We need a slow-close device for the fallboard of upright pianos, the kind of thing shops list as a "gas spring hinge". Parents and music schools want it because a lid that drops on the keys can crush a child's fingers. We'd sell about 30,000 a year at around 25 euros, so it should cost us no more than about 6 euros to make. Owners fit it themselves. They won't drill a piano, and nothing may be fixed to the lid or scratch its lacquer.

It sits on the cheek block beside the keys, where there's a flat lacquered strip 125 mm long and 40 mm wide. The shut lid leaves 30 mm above the block. With the lid open the device can stand up to 90 mm high. It should catch the lid with at least 40 mm still to fall at that spot. The lid's underside slopes 20 degrees or more at that moment, and it presses with about 20 N. From there to shut should take 3 to 8 seconds, in rooms from 10 to 35 °C.

The lid has to stay shut by its own weight, so the device shouldn't push back with more than 5 N. When someone lifts the lid, it should be ready again by itself within 4 seconds. People will also lean on the lid to hurry it, so it has to survive 100 N at the point where the lid touches, right down to shut.

**Design reasoning**

**What the lid asks for**

The device must follow the lid from at least 70 mm above the block down to 30 mm, and resist 20 N slowly. It must return alone and survive 100 N. A spring alone can't do this: one that carries 20 N holds the lid open, and a weaker one lets it speed up. The work has to go into a damper, with only a light spring for the return.

**Design decisions**

1. **A folding arm with rollers.** The arm stands up from a base on the block, and the lid folds it down. The roller axle is 66.4 mm from the pivot. The rollers' tops stand 81 mm high when open, so the lid is caught 51 mm above its shut height. An arm 16 mm shorter would leave only 35 mm. The rollers stand almost over the pivot, which uses the height well. The price is that a lid sloping less than about 10° may not start the fold.

2. **A straight oil damper, not a rotary one.** A rotary damper on the pivot would need 20 N × 66 mm = 1.3 N·m. Two vanes 22 mm long and 5 mm deep could give that, but they have 64 mm of edge to keep tight. A round piston of 9.46 mm has 30 mm, and turning and reaming hold its fit cheaply. The damper lies along the base, between an anchor pin and a rod pin on the arm.

3. **A crank of 14.6 mm.** This is the distance from pivot to rod pin. The base pins are 92 mm apart and the arm swings 82°, which gives a stroke of 17.6 mm. A 22 mm crank would need about 27 mm of stroke. The damper grows by twice the extra stroke, so the device would reach at least 127 mm, too long for the strip. A 10 mm crank would raise the overload force to about 1,780 N and bend the pins.

4. **Hard pins where the damper pushes.** The damper's lever about the pivot is 13.7 mm open but only 5.7 mm folded. A 100 N hand then makes 100 × 66.4 / 5.74 = 1,160 N in the rod. The 4 mm anchor pin carries this in mid-span: 580 N × 12.1 mm / 6.28 mm³ = 1,120 MPa. That calls for 42CrMo4 hardened to about 1,250 MPa yield. The pivot pin and axle are loaded close to their walls or lightly, so they are soft rivets.

5. **A groove that grows shallower.** Damping felt at the rollers goes with the square of the damper's lever. With a constant passage, the folded arm would be (13.7 / 5.7)², or almost 6, times easier to move than the open one, and the lid would speed up as it lands. The oil therefore passes the piston through a groove in the bore, 1 mm wide and sloping at 1°. It is 0.41 to 0.48 mm deep along the open piston and 0.10 to 0.17 mm along the folded one. The filling is silicone oil of 2,000 cSt. A groove only 0.02 mm deeper would let the lid shut in 2.7 to 2.9 s in a room at 35 °C, which is too fast. Flow goes with about the cube of the depth, and halfway in that is 0.29 mm instead of 0.31: (0.31 / 0.29)³ = 1.22, so the lid takes about a fifth longer.

6. **Free return.** A loose ring 0.3 mm thick shuts the piston's four ports on the way in and lifts 0.3 mm off them on the way out. Four pips on the backing disc keep 0.2 mm of oil behind the open ring, so that it doesn't cling there. The spring gives about 6 N open and 21 N folded. Folded, that is 21 × 5.7 = 120 N·mm about the pivot, against an estimated 75 for the arm's weight, the pins and a seal that has stood for long.

7. **Room for the rod.** The entering rod displaces 12.2 mm² × 17.6 mm = 214 mm³. A closed-cell foam sleeve of 811 mm³ gives way by 26%. It sits on the rod side, away from the braking pressure, so it takes no travel from the braking. The rod seal and tube seal are on that side too.

8. **Two channels of 1.5 mm steel.** At 1,160 N the base's mid-section sees 20 MPa of pull and 173 MPa of bending, because the pins lie 6.3 mm above its centroid. S235 yields at 235 MPa. Sheet of 1.0 mm would reach about 290 MPa, and unfilled moulded plastic of this section would break.

9. **Rollers that straddle the cylinder.** Each has a 12 mm rubber tyre near the arm's wall and a slim 6 mm hub toward the middle. Folded, the tyres drop on either side of the cylinder and the hubs rest on it. Full-width 12 mm rollers would add about 3 mm of height. On a piano the lid stops first.

10. **What the price rules out.** There is no speed adjuster and no relief valve, so the damper, its pins and both channels must carry the full 1,160 N. One end fitting serves both ends of the damper.

**Making 30,000 a year**

- Base and arm: progressive die, tumbled, painted black. One sheet thickness, with holes clear of the bends.
- Pivot pin and axle: cold-headed with a hollow tail, nickel-plated.
- Anchor and rod pins: headed, grooved and knurled soft, then hardened and plated. Nothing is formed afterwards.
- Tube: drawn stock, reamed and counterbored in one chucking, then grooved.
- End plug: cold-headed, thread rolled, fill hole drilled. It must be weldable.
- Rod: turned, ground and chromed, with a bare stem for riveting.
- Piston, rod guide and end fittings: turned brass.
- Valve ring, backing disc and seal washer: stamped and tumbled.
- Return spring: coiled.
- Roller hubs: injection-moulded acetal. Tyres: compression-moulded EPDM.
- Sleeves, foam and tape: cut from tube or sheet.
- Bought: O-rings, E-clips and the 1.5 mm fill ball.

**Assembly, with the oil last into the cylinder**

1. Weld the plug into the tube and paint it, before any rubber goes in.
2. Rivet piston, valve ring and disc on the rod. Add the guide with its foam and seals, then the washer.
3. Drop in the spring, push the rod group in dry, and roll the rim over.
4. Fill under vacuum through the plug with the rod out, let the foam recover, and press in the ball. Test the damping.
5. Screw on both fittings with threadlocker, their cross holes parallel. The tail fitting backs the ball.
6. Put the rollers and axle in the arm, and pin the arm to the base.
7. Lay in the damper and sleeves. Hold the fittings in a nest and press the two knurled pins through.
8. Set the rivet tails, fit the E-clips, cycle the device, degrease and apply the tape.

**Check against the brief**

- Strip of 125 × 40 mm: met, 111 × 33 mm over the pin ends.
- Open height of 90 mm: met, 81 mm.
- Under the shut lid, 30 mm: met, 25.3 mm fully folded.
- Catch with 40 mm to fall: met, 51 mm.
- Lid slope of 20° at contact: should start the fold, which needs about 10°; to be tested.
- 3 to 8 s under 20 N: 5 to 6 s at 20 °C by estimate, but not yet shown from 10 to 35 °C. At 35 °C it is about 2.9 × 1.2 = 3.5 s, and 2.7 × 1.2 = 3.2 s with the loosest groove and piston. At 10 °C the oil is about a quarter thicker, which makes up to 6 × 1.25 = 7.5 s, and the tightest groove and piston may reach 8 s. Both ends are close, and oil thinning in the groove may still bring the warm one below 3 s. The groove's final depth is therefore to be settled on first samples, timed at 10 and 35 °C. A light lid of 12 N may take over 14 s.
- Push-back under 5 N: met, up to about 4 N from the spring. The lid is pushed square to its slope, so at first touch the spring's 6 × 13.7 = 82 N·mm has a lever of only 66.4 × sin 19° = 21.6 mm.
- Ready again within 4 s: estimated at under 3 s; to be tested.
- 100 N near shut: a single push holds by calculation, with 10% in hand on the anchor pin and 18% on the base. Much more than that bends them. People will lean on the lid often, though, and each such push takes the pin from 0 to 1,120 MPa where it is knurled. Its fatigue life must be worked out before release, and the pin made thicker if that falls short. The rod's narrow shoulder bears on the brass fitting with 250 MPa if the thread takes no share, so this needs a test.
- No drilling, nothing on the lid: met, with 2,300 mm² of foam tape. A 100 N push at the top of the open arm pulls the tape's rear edge with about 0.2 MPa; to be tested on lacquer.
- No scratches: only rubber tyres touch the lid; to be tested.
- 6 euros: not costed, so still open. The pieces, the filling and the assembly have to be priced at 30,000 a year before release. The pressed channels, rivets, shared fitting and missing adjuster and relief valve serve it.

design.py (build123d, millimetres) builds the pieces and their assembly, and ends with product, the parts list, where each made piece names the folder of its shop programs. Its other words: bodies: what moves as one, the first standing still; joins: how the copies of a body hold; joints: a tree, each at 0 in the pose drawn; holds_by: the pair that keeps a setting, or hand, or load; stops: copies that meet at the end of a range; loops: pins that close a linkage; springs: their two ends; order: each copy with the way it comes from, and how far; show: about six seconds of the product at work; stands: false if it is held, hung or bolted down; mounted: what a wall, door or bench holds; set: formed after fitting; yearly: how many are made in a year; spec: the ratings, loads, sizes and flows of such a product.

FILE: design.py
"""Slow-fall device for an upright piano's fallboard: the lid folds a sprung arm against an oil damper."""
from math import acos, atan2, cos, degrees, hypot, radians, sqrt, tan

from build123d import *


# Channels
SHEET = 1.5
BEND_R = 1.5
HEEL = SHEET + BEND_R  # where a wall leaves its bend
BASE_W = 29.5
ARM_PLAY = 0.3  # a side
ARM_W = BASE_W - 2 * (SHEET + ARM_PLAY)
PIN_HOLE = 4.3

# Base: y from the anchor pin, z from the underside; a wall's corners are y, z, radius
PIN_Z = 8.2
SPAN = 92  # anchor to pivot
BASE_FROM, BASE_TO = -5.5, 96.8
WALL_Z, EAR_Z, EAR_R = 7.5, 13, 4.5
BASE_WALL = [(BASE_FROM, HEEL, 0), (-4.6, EAR_Z, EAR_R), (4, EAR_Z, EAR_R), (11, WALL_Z, 15),
             (81, WALL_Z, 20), (91, EAR_Z, EAR_R), (97.8, EAR_Z, EAR_R), (BASE_TO, HEEL, 0)]

# Arm: y behind the pivot, z along the web
WEB_Y, WEB_FROM, WEB_TO = 15, 7, 55
ROD_PIN = (5.5, 13.5)
AXLE = (13.5, 65)
ARM_EDGE, ARM_FOOT, TIP_R = 5.5, -4.6, 4.4
ARM_WALL = [(WEB_Y - HEEL, WEB_FROM, 0), (3.5, ARM_FOOT, EAR_R), (-5.7, ARM_FOOT, EAR_R), (0.8, 17, 8), (ARM_EDGE, 26, 15),
            (ARM_EDGE, 53, 15), (9.9, AXLE[1] + TIP_R, TIP_R), (AXLE[0] + TIP_R, AXLE[1] + TIP_R, TIP_R),
            (AXLE[0] + TIP_R, 61.5, TIP_R), (WEB_Y - HEEL, 58.5, 1.5), (WEB_Y - HEEL, WEB_TO, 0)]

TAPE_W, TAPE_L, TAPE_T, TAPE_R = 23, 100, 0.5, 2

# Pins: pivot pin and axle are soft rivets; the two that the damper pushes on are hard, and turn freely between head and clip
PIN_D = 4
HEAD_D, HEAD_H, HEAD_RIM = 6.5, 1.3, 0.4
TAIL_D, TAIL_H, TAIL_R = 5.6, 0.8, 0.6  # the orbitally riveted end
HOLLOW_D, HOLLOW_DEEP = 2.8, 1  # in the tail
EYE_D, KNURL_D, KNURL_L = 4.05, 4.15, 7  # an end fitting's cross hole, and the knurl in it
CLIP_SEAT, CLIP_D, CLIP_T, CLIP_MOUTH = 3.2, 7, 0.6, 2.8  # E-clip DIN 6799
CLIP_SEAT_W, CLIP_END = CLIP_T + 0.05, 1  # its groove, and the pin's end beyond it
END_PLAY = 0.5  # of a clipped pin in its channel
ANCHOR_GRIP, ROD_GRIP = BASE_W + END_PLAY, ARM_W + END_PLAY
SLEEVE_D, SLEEVE_BORE, SLEEVE_PLAY = 6, 4.2, 0.2

# Rollers
ROLLER_PLAY = 0.3
HUB_L = ARM_W / 2 - SHEET - ROLLER_PLAY
HUB_D = 6
HUB_BORE, HUB_MOUTH = 4.25, 4.5  # with draft
DRUM_D, DRUM_L = 8, 5.8
TYRE_D, TYRE_W, TYRE_R = 12, 5.5, 0.5
RIB_D, RIB_W, RIB_AT = 9, 1.6, DRUM_L - TYRE_W / 2  # keeps the tyre on its drum
TYRE_GRIP = 0.4  # stretched on
TAPER = 0.15  # draft, on the diameter

# Damper, outside
OPEN_L = 96  # pin to pin; the rollers stand over the pivot
FITTING_D, FITTING_REACH, FITTING_NOSE, FITTING_DOME, FITTING_EDGE = 7.5, 8.5, 4, 1.6, 0.6
THREAD, PITCH, STUD_L = 3, 0.5, 5  # M3
CORE_D, TAP_DEEP = THREAD - PITCH, STUD_L + 2 * PITCH
MOUTH_D, MOUTH_L = 3.1, 0.8  # of a fitting, clears the plug's unrolled neck
TUBE_D, TUBE_L, RIM_R = 12, 55, 1.2
PLUG_H, PLUG_R = 3, 2.5
ROD_HOLE = 4
ROD_D = ROD_HOLE - 0.06
EDGE = 0.3

# Damper, inside. Going in, the oil shuts the valve ring over the piston's ports and passes through a groove in the bore.
# The groove grows shallower as the arm loses its lever, so that the lid lands slowly. Coming out, the ring lifts off.
# The filling is silicone oil of 2,000 cSt, which is not drawn
BORE, CHAMBER, COUNTERBORE = 9.5, 10, 10.5  # for piston, foam and guide
BYPASS_W, BYPASS_DEEP, BYPASS_SLOPE = 1, 0.48, 1  # the groove's width, depth at its mouth, and degrees; about 6 s to fold under 20 N
RIM_T, RIM_HOLE = (TUBE_D - COUNTERBORE) / 2, 8
SPIGOT_D, SPIGOT_L, SOCKET_L = COUNTERBORE - 0.1, 1, 1.2  # of the plug, and for it in the tube
CUP_D, CUP_DEEP = 9, 1  # in the plug, centres the spring
BALL_D, FILL_D, FILL_AT = 1.5, 1.4, 2.6  # the plug's fill hole and the ball that shuts it
WASHER_D, WASHER_HOLE, WASHER_T = COUNTERBORE - 0.1, 4.2, 0.8
ROD_SEAL, POCKET_D, POCKET_L = (4, 1.5), 6.5, 2  # O-ring (bore, cord) and its pocket
TUBE_SEAL, GROOVE_D, GROOVE_W = (8.5, 1), 8.9, 1.4  # O-ring and its groove
LAND_D, LAND_L = COUNTERBORE - 0.05, 3.4
FOAM_D, FOAM_L = CHAMBER - 0.1, 15  # the rod squeezes it by a quarter
WAIST_D, LIP_D, LIP_L = 5.4, 6, 0.5  # the guide carries the foam behind a lip
RELIEF_D, RELIEF_L = 4.2, 12.5  # in the guide, so that the rod bears only next to its seal
PISTON_D, FLANGE_L, PISTON_EDGE = BORE - 0.04, 4, 0.2  # it runs in the bore
PISTON_HOLE, NECK_D, NECK_L = 2.5, 4, 0.8
PORTS, PORT_D, PORT_AT = 4, 1.2, 3.2
RING_D, RING_HOLE, RING_T = 8.6, NECK_D + 0.3, 0.3
DISC_D, DISC_T, DISC_HOLE = 9, 0.8, PISTON_HOLE + 0.1
NOTCHES, NOTCH_W, NOTCH_AT = 4, 2.2, 3
PIP_D, PIP_H, PIP_AT = 1, 0.2, 3  # half-sheared between the notches; the open ring rests on them and cannot cling to the disc
STEM_D, STEM_L = PISTON_HOLE - 0.02, FLANGE_L + NECK_L + DISC_T  # of the rod
PEEN_D, PEEN_H = 3.6, 0.6  # its riveted end
UNDERCUT_D, UNDERCUT_W = 2.3, 1.2  # of the rod's thread
SPRING_D, SPRING_WIRE, SPRING_COILS, SPRING_FREE = 8.6, 0.8, 10, 37

# Places along the tube, from its welded end
SEAT_Z = TUBE_L - RIM_T - WASHER_T - LAND_L  # of the guide
FOAM_Z = SEAT_Z - FOAM_L
BORE_L = FOAM_Z - LIP_L
BYPASS_FROM, BYPASS_TO = BORE_L - BYPASS_DEEP / tan(radians(BYPASS_SLOPE)), FOAM_Z + LIP_L

# Places along the damper, from the anchor pin
GUIDE_L = LIP_L + FOAM_L + LAND_L
TUBE_AT = FITTING_REACH + PLUG_H
GUIDE_AT = TUBE_AT + BORE_L
WASHER_AT = GUIDE_AT + GUIDE_L
PISTON_AT = GUIDE_AT - FLANGE_L - NECK_L
DISC_AT = PISTON_AT - DISC_T
SPRING_AT = TUBE_AT - CUP_DEEP
SPRING_L = DISC_AT - SPRING_AT
ROD_L = OPEN_L - FITTING_REACH - GUIDE_AT  # shoulder to shoulder

# The triangle of anchor pin, pivot and rod pin
FOLD = 82  # until the rollers lie on the cylinder
CRANK = hypot(*ROD_PIN)
OPEN_ANGLE = degrees(acos((SPAN**2 + CRANK**2 - OPEN_L**2) / (2 * SPAN * CRANK)))  # at the pivot
SLOPE = degrees(acos((SPAN**2 + OPEN_L**2 - CRANK**2) / (2 * SPAN * OPEN_L)))  # at the anchor pin
LEAN = 90 + degrees(atan2(*ROD_PIN)) - OPEN_ANGLE  # of the open arm, toward the damper
STROKE = OPEN_L - sqrt(SPAN**2 + CRANK**2 - 2 * SPAN * CRANK * cos(radians(OPEN_ANGLE - FOLD)))
VALVE_LIFT = NECK_L - RING_T - PIP_H

UP = (Align.CENTER, Align.CENTER, Align.MIN)
DOWN = (Align.CENTER, Align.CENTER, Align.MAX)


def wall_outline(corners):
    with BuildLine() as outline:
        FilletPolyline([c[:2] for c in corners], radius=[c[2] for c in corners], close=True)
    return outline.wire()


def make_base():
    with BuildPart() as base:
        with BuildSketch(Plane.XZ.offset(-BASE_FROM)):
            with Locations((0, HEEL)):
                SlotOverall(BASE_W, 2 * HEEL)
                SlotOverall(BASE_W - 2 * SHEET, 2 * BEND_R, mode=Mode.SUBTRACT)
            Rectangle(BASE_W, 2 * HEEL, mode=Mode.INTERSECT)
        extrude(amount=BASE_FROM - BASE_TO)
        with BuildSketch(Plane.YZ.offset(-BASE_W / 2), Plane.YZ.offset(BASE_W / 2 - SHEET)):
            make_face(wall_outline(BASE_WALL).edges())
            with Locations((0, PIN_Z), (SPAN, PIN_Z)):
                Circle(PIN_HOLE / 2, mode=Mode.SUBTRACT)
        extrude(amount=SHEET, dir=(1, 0, 0))
    return base.part


def make_arm():
    with BuildPart() as arm:
        with BuildSketch(Plane.XY.offset(WEB_FROM)):
            with Locations((0, WEB_Y - HEEL)):
                SlotOverall(ARM_W, 2 * HEEL)
                SlotOverall(ARM_W - 2 * SHEET, 2 * BEND_R, mode=Mode.SUBTRACT)
            with Locations((0, WEB_Y)):
                Rectangle(ARM_W, 2 * HEEL, mode=Mode.INTERSECT)
        extrude(amount=WEB_TO - WEB_FROM)
        with BuildSketch(Plane.YZ.offset(-ARM_W / 2), Plane.YZ.offset(ARM_W / 2 - SHEET)):
            make_face(wall_outline(ARM_WALL).edges())
            with Locations((0, 0), ROD_PIN, AXLE):
                Circle(PIN_HOLE / 2, mode=Mode.SUBTRACT)
        extrude(amount=SHEET, dir=(1, 0, 0))
    return arm.part


def make_tape():
    with BuildPart() as tape:
        with BuildSketch():
            RectangleRounded(TAPE_W, TAPE_L, TAPE_R)
        extrude(amount=TAPE_T)
    return tape.part


def pin(length):
    """Head and shank; the head stands on z = 0."""
    with BuildPart() as headed:
        with BuildSketch(Plane.XZ):
            with BuildLine():
                Polyline((0, HEAD_H), (0, 0), (HEAD_D / 2, 0), (HEAD_D / 2, HEAD_RIM))
                TangentArc((0, HEAD_H), (HEAD_D / 2, HEAD_RIM), tangent=(1, 0))
            make_face()
        revolve()
        Cylinder(PIN_D / 2, length, align=DOWN)
    return headed.part


def rivet(grip):
    """Semi-tubular, as set."""
    with BuildPart() as riveted:
        add(pin(grip))
        with Locations((0, 0, -grip)):
            Cylinder(TAIL_D / 2, TAIL_H, align=DOWN)
        with Locations((0, 0, HOLLOW_DEEP - grip)):
            Cylinder(HOLLOW_D / 2, HOLLOW_DEEP + TAIL_H, align=DOWN, mode=Mode.SUBTRACT)
        fillet(riveted.edges().group_by(Axis.Z)[0], TAIL_R)
    return riveted.part


def clip_pin(grip):
    with BuildPart() as grooved:
        add(pin(grip + CLIP_SEAT_W + CLIP_END))
        chamfer(grooved.edges().group_by(Axis.Z)[0], EDGE)
        with Locations((0, 0, -grip / 2)):
            Cylinder(KNURL_D / 2, KNURL_L)
        with BuildSketch(Plane.XY.offset(-grip)):
            Circle(PIN_D / 2)
            Circle(CLIP_SEAT / 2, mode=Mode.SUBTRACT)
        extrude(amount=-CLIP_SEAT_W, mode=Mode.SUBTRACT)
    return grooved.part


def make_pivot_pin():
    return rivet(BASE_W)


def make_anchor_pin():
    return clip_pin(ANCHOR_GRIP)


def make_rod_pin():
    return clip_pin(ROD_GRIP)


def make_axle():
    return rivet(ARM_W)


def make_clip():
    with BuildPart() as clip:
        with BuildSketch():
            Circle(CLIP_D / 2)
            Circle(CLIP_SEAT / 2, mode=Mode.SUBTRACT)
            Rectangle(CLIP_D, CLIP_MOUTH, align=(Align.MIN, Align.CENTER), mode=Mode.SUBTRACT)
        extrude(amount=CLIP_T)
    return clip.part


def make_hub():
    """The drum's end, which faces the arm's wall, lies at z = 0."""
    with BuildPart() as hub:
        Cylinder(DRUM_D / 2, DRUM_L, align=UP)
        with Locations((0, 0, RIB_AT)):
            Cylinder(RIB_D / 2, RIB_W)
        with Locations((0, 0, DRUM_L)):
            Cone(HUB_D / 2, (HUB_D - TAPER) / 2, HUB_L - DRUM_L, align=UP)
        fillet(hub.edges().filter_by(GeomType.CIRCLE).filter_by_position(Axis.Z, DRUM_L, DRUM_L).sort_by(SortBy.RADIUS)[0], EDGE)
        chamfer(hub.edges().group_by(Axis.Z)[-1], EDGE)
        Cone(HUB_MOUTH / 2, HUB_BORE / 2, HUB_L, align=UP, mode=Mode.SUBTRACT)
    return hub.part


def make_tyre():
    with BuildPart() as tyre:
        Cylinder(TYRE_D / 2, TYRE_W, align=UP)
        fillet(tyre.edges().filter_by(GeomType.CIRCLE), TYRE_R)
        Hole((DRUM_D - TYRE_GRIP) / 2)
        with Locations((0, 0, TYRE_W / 2)):
            Cylinder((RIB_D - TYRE_GRIP) / 2, RIB_W, mode=Mode.SUBTRACT)
    return tyre.part


def make_fitting():
    """The cross hole lies at the origin, the tapped face toward +z."""
    with BuildPart() as fitting:
        with BuildSketch(Plane.XZ):
            with BuildLine():
                shoulder = (FITTING_D / 2, FITTING_DOME - FITTING_NOSE)
                Polyline((0, -FITTING_NOSE), (0, FITTING_REACH), (FITTING_D / 2, FITTING_REACH), shoulder)
                TangentArc((0, -FITTING_NOSE), shoulder, tangent=(1, 0))
            make_face()
        revolve()
        chamfer(fitting.edges().group_by(Axis.Z)[-1], FITTING_EDGE)
        with Locations((0, 0, FITTING_REACH)):
            Hole(CORE_D / 2, FITTING_REACH)
            CounterBoreHole(THREAD / 2, MOUTH_D / 2, MOUTH_L, TAP_DEEP)
        with Locations(Plane.YZ):
            Hole(EYE_D / 2)
    return fitting.part


def make_plug():
    """The face that meets the tube lies at z = 0."""
    with BuildPart() as plug:
        Cylinder(TUBE_D / 2, PLUG_H, align=DOWN)
        fillet(plug.edges().group_by(Axis.Z)[0], PLUG_R)
        Cylinder(SPIGOT_D / 2, SPIGOT_L, align=UP)
        Cylinder(THREAD / 2, PLUG_H + STUD_L, align=DOWN)
        chamfer(plug.edges().group_by(Axis.Z)[0], EDGE)
        with Locations((0, 0, SPIGOT_L)):
            Cylinder(CUP_D / 2, SPIGOT_L + CUP_DEEP, align=DOWN, mode=Mode.SUBTRACT)
        with Locations((0, FILL_AT)):
            Hole(FILL_D / 2)
    return plug.part


def make_tube():
    """With its rim turned in over the washer."""
    with BuildPart() as tube:
        Cylinder(TUBE_D / 2, TUBE_L, align=UP)
        fillet(tube.edges().group_by(Axis.Z)[-1], RIM_R)
        with BuildSketch(Plane.XZ):
            Polygon((0, 0), (COUNTERBORE / 2, 0), (COUNTERBORE / 2, SOCKET_L), (BORE / 2, SOCKET_L), (BORE / 2, BORE_L),
                    (CHAMBER / 2, FOAM_Z), (CHAMBER / 2, SEAT_Z), (COUNTERBORE / 2, SEAT_Z), (COUNTERBORE / 2, TUBE_L - RIM_T),
                    (0, TUBE_L - RIM_T), align=None)
        revolve(mode=Mode.SUBTRACT)
        Hole(RIM_HOLE / 2)
        with BuildSketch(Plane.XZ):
            rise = (BYPASS_TO - BYPASS_FROM) * tan(radians(BYPASS_SLOPE))
            Polygon((0, BYPASS_FROM), (BORE / 2, BYPASS_FROM), (BORE / 2 + rise, BYPASS_TO), (0, BYPASS_TO), align=None)
        extrude(amount=BYPASS_W / 2, both=True, mode=Mode.SUBTRACT)
    return tube.part


def make_guide():
    with BuildPart() as guide:
        Cylinder(LIP_D / 2, LIP_L, align=UP)
        Cylinder(WAIST_D / 2, GUIDE_L, align=UP)
        with Locations((0, 0, GUIDE_L)):
            Cylinder(LAND_D / 2, LAND_L, align=DOWN)
        with BuildSketch(Plane.XY.offset(GUIDE_L - LAND_L / 2)):
            Circle(LAND_D / 2)
            Circle(GROOVE_D / 2, mode=Mode.SUBTRACT)
        extrude(amount=GROOVE_W / 2, both=True, mode=Mode.SUBTRACT)
        with Locations((0, 0, GUIDE_L)):
            CounterBoreHole(ROD_HOLE / 2, POCKET_D / 2, POCKET_L)
        Cylinder(RELIEF_D / 2, RELIEF_L, align=UP, mode=Mode.SUBTRACT)
    return guide.part


def make_rod():
    """With its stem riveted over the disc; the piston's shoulder lies at z = 0."""
    with BuildPart() as rod:
        Cylinder(ROD_D / 2, ROD_L, align=UP)
        Cylinder(STEM_D / 2, STEM_L, align=DOWN)
        with Locations((0, 0, -STEM_L)):
            Cylinder(PEEN_D / 2, PEEN_H, align=DOWN)
        Cylinder(UNDERCUT_D / 2, ROD_L + UNDERCUT_W, align=UP)
        with Locations((0, 0, ROD_L + UNDERCUT_W)):
            Cylinder(THREAD / 2, STUD_L - UNDERCUT_W, align=UP)
        chamfer(rod.edges().group_by(Axis.Z)[-1], EDGE)
    return rod.part


def make_piston():
    """The end of the neck, which carries the valve ring, lies at z = 0."""
    with BuildPart() as piston:
        with Locations((0, 0, NECK_L)):
            Cylinder(PISTON_D / 2, FLANGE_L, align=UP)
        chamfer(piston.edges().filter_by(GeomType.CIRCLE), PISTON_EDGE)
        Cylinder(NECK_D / 2, NECK_L, align=UP)
        Hole(PISTON_HOLE / 2)
        with PolarLocations(PORT_AT, PORTS):
            Hole(PORT_D / 2)
    return piston.part


def make_disc():
    with BuildPart() as disc:
        with BuildSketch():
            Circle(DISC_D / 2)
            Circle(DISC_HOLE / 2, mode=Mode.SUBTRACT)
            with PolarLocations(NOTCH_AT + DISC_D / 2, NOTCHES):
                SlotOverall(DISC_D, NOTCH_W, mode=Mode.SUBTRACT)
        extrude(amount=DISC_T)
        with PolarLocations(PIP_AT, NOTCHES, start_angle=180 / NOTCHES):
            Cylinder(PIP_D / 2, DISC_T + PIP_H, align=UP)
            Cylinder(PIP_D / 2, PIP_H, align=UP, mode=Mode.SUBTRACT)
    return disc.part


def sleeve(outer, inner, length):
    with BuildPart() as ring:
        Cylinder(outer / 2, length, align=UP)
        Hole(inner / 2)
    return ring.part


def spacer_length(channel):
    return (channel - FITTING_D) / 2 - SHEET - SLEEVE_PLAY


def make_anchor_sleeve():
    return sleeve(SLEEVE_D, SLEEVE_BORE, spacer_length(BASE_W))


def make_rod_sleeve():
    return sleeve(SLEEVE_D, SLEEVE_BORE, spacer_length(ARM_W))


def make_valve_ring():
    return sleeve(RING_D, RING_HOLE, RING_T)


def make_foam():
    return sleeve(FOAM_D, WAIST_D, FOAM_L)


def make_washer():
    return sleeve(WASHER_D, WASHER_HOLE, WASHER_T)


def make_spring():
    return sleeve(SPRING_D, SPRING_D - 2 * SPRING_WIRE, SPRING_L)


def make_ball():
    with BuildPart() as ball:
        Sphere(BALL_D / 2)
    return ball.part


def make_o_ring(bore, cord):
    with BuildPart() as ring:
        Torus((bore + cord) / 2, cord / 2)
    return ring.part


ANCHOR = Pos(0, 0, TAPE_T + PIN_Z)
PIVOT = ANCHOR * Pos(0, SPAN, 0)
ARM = PIVOT * Rot(LEAN, 0, 0)
KNUCKLE = ARM * Pos(0, *ROD_PIN)
TIP = ARM * Pos(0, *AXLE)
DAMPER = ANCHOR * Rot(SLOPE - 90, 0, 0)
ROLLERS = [TIP * Rot(0, turn, 0) * Pos(0, 0, -HUB_L - ROLLER_PLAY / 2) for turn in (-90, 90)]


def along(s):
    return DAMPER * Pos(0, 0, s)


def across(place, x):
    return place * Pos(x, 0, 0) * Rot(0, 90, 0)


if __name__ == "__main__":
    fitting, hub, tyre, clip = make_fitting(), make_hub(), make_tyre(), make_clip()
    assembly = Compound(children=[
        Pos(0, 0, TAPE_T) * make_base(),  # Base-1
        Pos(0, (BASE_FROM + BASE_TO) / 2, 0) * make_tape(),  # Tape-1
        ARM * make_arm(),  # Arm-1
        across(PIVOT, BASE_W / 2) * make_pivot_pin(),  # Pivot pin-1
        across(ANCHOR, ANCHOR_GRIP / 2) * make_anchor_pin(),  # Anchor pin-1
        across(KNUCKLE, ROD_GRIP / 2) * make_rod_pin(),  # Rod pin-1
        across(TIP, ARM_W / 2) * make_axle(),  # Axle-1
        across(ANCHOR, -ANCHOR_GRIP / 2 - CLIP_T) * clip,  # E-clip-1
        across(Pos(KNUCKLE.position), -ROD_GRIP / 2 - CLIP_T) * clip,  # E-clip-2
        across(ANCHOR, SHEET + SLEEVE_PLAY - BASE_W / 2) * make_anchor_sleeve(),  # Anchor sleeve-1
        across(KNUCKLE, SHEET + SLEEVE_PLAY - ARM_W / 2) * make_rod_sleeve(),  # Rod sleeve-1
        *[place * hub for place in ROLLERS],  # Roller hub
        *[place * Pos(0, 0, DRUM_L - TYRE_W) * tyre for place in ROLLERS],  # Roller tyre
        DAMPER * fitting,  # End fitting-1
        along(OPEN_L) * Rot(180, 0, 0) * fitting,  # End fitting-2
        along(TUBE_AT) * make_plug(),  # End plug-1
        along(FITTING_REACH + BALL_D / 2) * Pos(0, FILL_AT, 0) * make_ball(),  # Fill ball-1
        along(TUBE_AT) * make_tube(),  # Cylinder tube-1
        along(SPRING_AT) * make_spring(),  # Return spring-1
        along(GUIDE_AT) * make_rod(),  # Piston rod-1
        along(PISTON_AT) * make_piston(),  # Piston-1
        along(PISTON_AT + PIP_H) * make_valve_ring(),  # Valve ring-1
        along(DISC_AT) * make_disc(),  # Backing disc-1
        along(GUIDE_AT) * make_guide(),  # Rod guide-1
        along(GUIDE_AT + LIP_L) * make_foam(),  # Foam sleeve-1
        along(WASHER_AT - LAND_L / 2) * make_o_ring(*TUBE_SEAL),  # Tube seal-1
        along(WASHER_AT - POCKET_L / 2) * make_o_ring(*ROD_SEAL),  # Rod seal-1
        along(WASHER_AT) * make_washer(),  # Seal washer-1
    ])

X = [1, 0, 0]
OUT = DAMPER.z_axis.direction
SPRING_ROOM = along(SPRING_AT + SPRING_L / 2).position
ROD_ROOM = (along(GUIDE_AT + LIP_L / 2) * Pos((LIP_D + BORE) / 4, 0, 0)).position
STUD = {"male": True, "d": THREAD, "pitch": PITCH}

product = {
    "name": "Slow-fall device for a piano fallboard",
    "yearly": 30000,

    "pieces": {
        "Base": {"folder": "base", "material": "mild steel S235", "finish": "black paint"},
        "Arm": {"folder": "arm", "material": "mild steel S235", "finish": "black paint"},
        "Tape": {"folder": "tape", "material": "foam", "finish": "black foam"},  # acrylic foam tape, adhesive on both sides
        "Pivot pin": {"folder": "pivot_pin", "material": "cold-heading steel C10C", "finish": "nickel", "set": True},
        "Anchor pin": {"folder": "anchor_pin", "material": "alloy steel 42CrMo4", "finish": "nickel"},
        "Rod pin": {"folder": "rod_pin", "material": "alloy steel 42CrMo4", "finish": "nickel"},
        "E-clip": {"bought": f"DIN6799 {CLIP_SEAT}"},
        "Anchor sleeve": {"folder": "anchor_sleeve", "material": "acetal (POM)", "finish": "black plastic"},
        "Rod sleeve": {"folder": "rod_sleeve", "material": "acetal (POM)", "finish": "black plastic"},
        "Axle": {"folder": "axle", "material": "cold-heading steel C10C", "finish": "nickel", "set": True},
        "Roller hub": {"folder": "hub", "material": "acetal (POM)", "finish": "black plastic"},
        "Roller tyre": {"folder": "tyre", "material": "rubber EPDM", "finish": "black rubber"},
        "End fitting": {"folder": "fitting", "material": "brass C360", "finish": "nickel",
                        "threads": [{**STUD, "male": False, "from": [0, 0, FITTING_REACH - MOUTH_L], "to": [0, 0, FITTING_REACH - TAP_DEEP]}]},
        "End plug": {"folder": "plug", "material": "cold-heading steel C10C", "finish": "black paint",
                     "threads": [{**STUD, "from": [0, 0, -PLUG_H], "to": [0, 0, -PLUG_H - STUD_L]}]},
        "Fill ball": {"bought": f"BALL {BALL_D}"},
        "Cylinder tube": {"folder": "tube", "material": "mild steel S235", "finish": "black paint", "set": True},  # its rim is touched up after rolling
        "Return spring": {"folder": "spring", "material": "spring steel", "finish": "steel"},
        "Piston rod": {"folder": "rod", "material": "steel C45", "finish": "chrome", "set": True,
                       "threads": [{**STUD, "from": [0, 0, ROD_L + UNDERCUT_W], "to": [0, 0, ROD_L + STUD_L]}]},
        "Piston": {"folder": "piston", "material": "brass C360", "finish": "brass"},
        "Valve ring": {"folder": "valve_ring", "material": "spring steel", "finish": "steel"},
        "Backing disc": {"folder": "disc", "material": "steel DC01", "finish": "steel"},
        "Rod guide": {"folder": "guide", "material": "brass C360", "finish": "brass"},
        "Foam sleeve": {"folder": "foam", "material": "foam", "finish": "grey foam"},  # closed-cell nitrile, takes up the rod's volume
        "Tube seal": {"bought": "ORING {}x{}".format(*TUBE_SEAL), "material": "rubber NBR"},
        "Rod seal": {"bought": "ORING {}x{}".format(*ROD_SEAL), "material": "rubber NBR"},
        "Seal washer": {"folder": "washer", "material": "steel DC01", "finish": "zinc steel"},
    },
    "bodies": {
        "base": ["Base-1", "Tape-1", "Pivot pin-1"],
        "arm": ["Arm-1", "Axle-1"],
        "right roller": ["Roller hub-1", "Roller tyre-1"],
        "left roller": ["Roller hub-2", "Roller tyre-2"],
        "cylinder": ["Cylinder tube-1", "End plug-1", "Fill ball-1", "End fitting-1", "Anchor pin-1", "Anchor sleeve-1", "E-clip-1",
                     "Rod guide-1", "Foam sleeve-1", "Tube seal-1", "Rod seal-1", "Seal washer-1", "Return spring-1"],
        "rod": ["Piston rod-1", "Piston-1", "Backing disc-1", "End fitting-2", "Rod pin-1", "Rod sleeve-1", "E-clip-2"],
        "valve ring": ["Valve ring-1"],
    },
    "joins": [
        ["Tape-1", "Base-1", "glue"],
        ["Pivot pin-1", "Base-1", "stake"],
        ["Axle-1", "Arm-1", "stake"],
        ["Anchor pin-1", "End fitting-1", "press"],  # a knurl keeps the damper in the middle
        ["Rod pin-1", "End fitting-2", "press"],
        ["E-clip-1", "Anchor pin-1", "snap"],
        ["E-clip-2", "Rod pin-1", "snap"],
        ["Roller tyre-1", "Roller hub-1", "press"],  # stretched on, over the rib
        ["Roller tyre-2", "Roller hub-2", "press"],
        ["End plug-1", "Cylinder tube-1", "weld"],  # TIG, all round
        ["Fill ball-1", "End plug-1", "press"],  # the end fitting covers and backs it
        ["Cylinder tube-1", "Seal washer-1", "stake"],
        ["Piston rod-1", "Backing disc-1", "stake"],
        ["Piston rod-1", "End fitting-2", "glue"],  # threadlocker on both threads
        ["End plug-1", "End fitting-1", "glue"],
    ],
    "joints": [
        {"name": "fold", "type": "hinge", "on": "base", "moves": "arm", "at": PIVOT.position, "axis": X, "range": [0, FOLD]},
        {"name": "knuckle", "type": "hinge", "on": "arm", "moves": "rod", "at": KNUCKLE.position, "axis": X, "range": [-87, 0]},
        {"name": "stroke", "type": "slide", "on": "rod", "moves": "cylinder", "at": along(GUIDE_AT).position, "axis": OUT, "range": [0, STROKE]},
        {"name": "valve", "type": "slide", "on": "rod", "moves": "valve ring", "at": along(PISTON_AT).position, "axis": OUT,
         "range": [0, VALVE_LIFT], "holds_by": "load"},
        {"name": "right roll", "type": "hinge", "on": "arm", "moves": "right roller", "at": TIP.position, "axis": X},
        {"name": "left roll", "type": "hinge", "on": "arm", "moves": "left roller", "at": TIP.position, "axis": X},
    ],
    "loops": [{"between": ["cylinder", "base"], "at": ANCHOR.position, "axis": X}],
    "stops": [
        {"joint": "fold", "at": 0, "between": ["Piston-1", "Rod guide-1"]},
        {"joint": "fold", "at": FOLD, "between": ["Roller hub-1", "Cylinder tube-1"]},
        {"joint": "stroke", "at": 0, "between": ["Piston-1", "Rod guide-1"]},
        {"joint": "valve", "at": 0, "between": ["Valve ring-1", "Backing disc-1"]},
        {"joint": "valve", "at": VALVE_LIFT, "between": ["Valve ring-1", "Piston-1"]},
    ],
    "springs": [{"copy": "Return spring-1", "from": ["cylinder", along(SPRING_AT).position], "to": ["rod", along(DISC_AT).position]}],
    "order": [
        {"group": "gland", "steps": [
            {"put": ["Rod guide-1"]},
            {"put": ["Foam sleeve-1"], "from": -OUT, "travel": 20},
            {"put": ["Tube seal-1", "Rod seal-1"], "from": OUT, "travel": 10}]},
        {"group": "plunger", "steps": [
            {"put": ["Piston rod-1"]},
            {"put": ["Piston-1"], "from": -OUT, "travel": 10},
            {"put": ["Valve ring-1"], "from": -OUT, "travel": 10},
            {"put": ["Backing disc-1"], "from": -OUT, "travel": 10},  # pips toward the ring; then the stem is riveted
            {"put": ["@gland"], "from": OUT, "travel": 50},  # over a thimble, which spares the seal
            {"put": ["Seal washer-1"], "from": OUT, "travel": 30}]},
        {"group": "damper", "steps": [
            {"put": ["Cylinder tube-1"]},
            {"put": ["End plug-1"], "from": -OUT, "travel": 10},
            {"put": ["Return spring-1"], "from": OUT, "travel": 65},
            {"put": ["@plunger"], "from": OUT, "travel": 40},  # dry, the air leaving by the fill hole; then the rim is rolled
            {"put": ["Fill ball-1"], "from": -OUT, "travel": 10},  # after filling under vacuum, rod out, and letting the foam recover
            {"put": ["End fitting-1"], "from": -OUT, "travel": 10},
            {"put": ["End fitting-2"], "from": OUT, "travel": 10}]},
        {"group": "right roller", "steps": [{"put": ["Roller hub-1"]}, {"put": ["Roller tyre-1"], "from": [-1, 0, 0], "travel": 15}]},
        {"group": "left roller", "steps": [{"put": ["Roller hub-2"]}, {"put": ["Roller tyre-2"], "from": X, "travel": 15}]},
        {"group": "lever", "steps": [
            {"put": ["Arm-1"]},
            {"put": ["@right roller"], "from": [0, 0, 1], "travel": 20},
            {"put": ["@left roller"], "from": [0, 0, 1], "travel": 20},
            {"put": ["Axle-1"], "from": X, "travel": 35}]},
        {"put": ["Base-1"]},
        {"put": ["@lever"], "from": [0, 0, 1], "travel": 20},
        {"put": ["Pivot pin-1"], "from": X, "travel": 40},
        {"put": ["@damper"], "from": [0, -1, 1], "travel": 30},
        {"put": ["Anchor sleeve-1", "Rod sleeve-1"], "from": [0, -1, 1], "travel": 20},
        {"put": ["Anchor pin-1", "Rod pin-1"], "from": X, "travel": 40},
        {"put": ["E-clip-1", "E-clip-2"], "from": [0, 0, 1], "travel": 10},
        {"put": ["Tape-1"], "from": [0, 0, -1], "travel": 10},
    ],
    "show": [
        {"move": {"valve": VALVE_LIFT}, "seconds": 0.3},
        {"move": {"fold": FOLD, "right roll": -360, "left roll": -360}, "seconds": 5},
        {"move": {"valve": 0}, "seconds": 0.4},
        {"move": {"fold": 0, "right roll": 0, "left roll": 0}, "seconds": 1.5},
    ],
    "stands": False,
    "mounted": ["Tape-1"],
    "spec": {
        "size": [109, None, 80],
        "work": [{"drive": "fold", "by": "hand", "out": "stroke", "travel": 17.5}],
        "loads": [{"joint": "fold", "newtons": 100}, {"in": "Cylinder tube-1", "bar": 165}],  # a hand, near shut; the lid gives 20 N and up to 30 bar
        "flows": [
            {"of": "oil", "bar": 165, "in": SPRING_ROOM, "out": ROD_ROOM, "open": {"valve": VALVE_LIFT}, "bore": 0.4},  # braking, through the groove
            {"of": "oil", "bar": 2, "in": ROD_ROOM, "out": SPRING_ROOM, "open": {"valve": 0}},  # return
        ],
    },
}
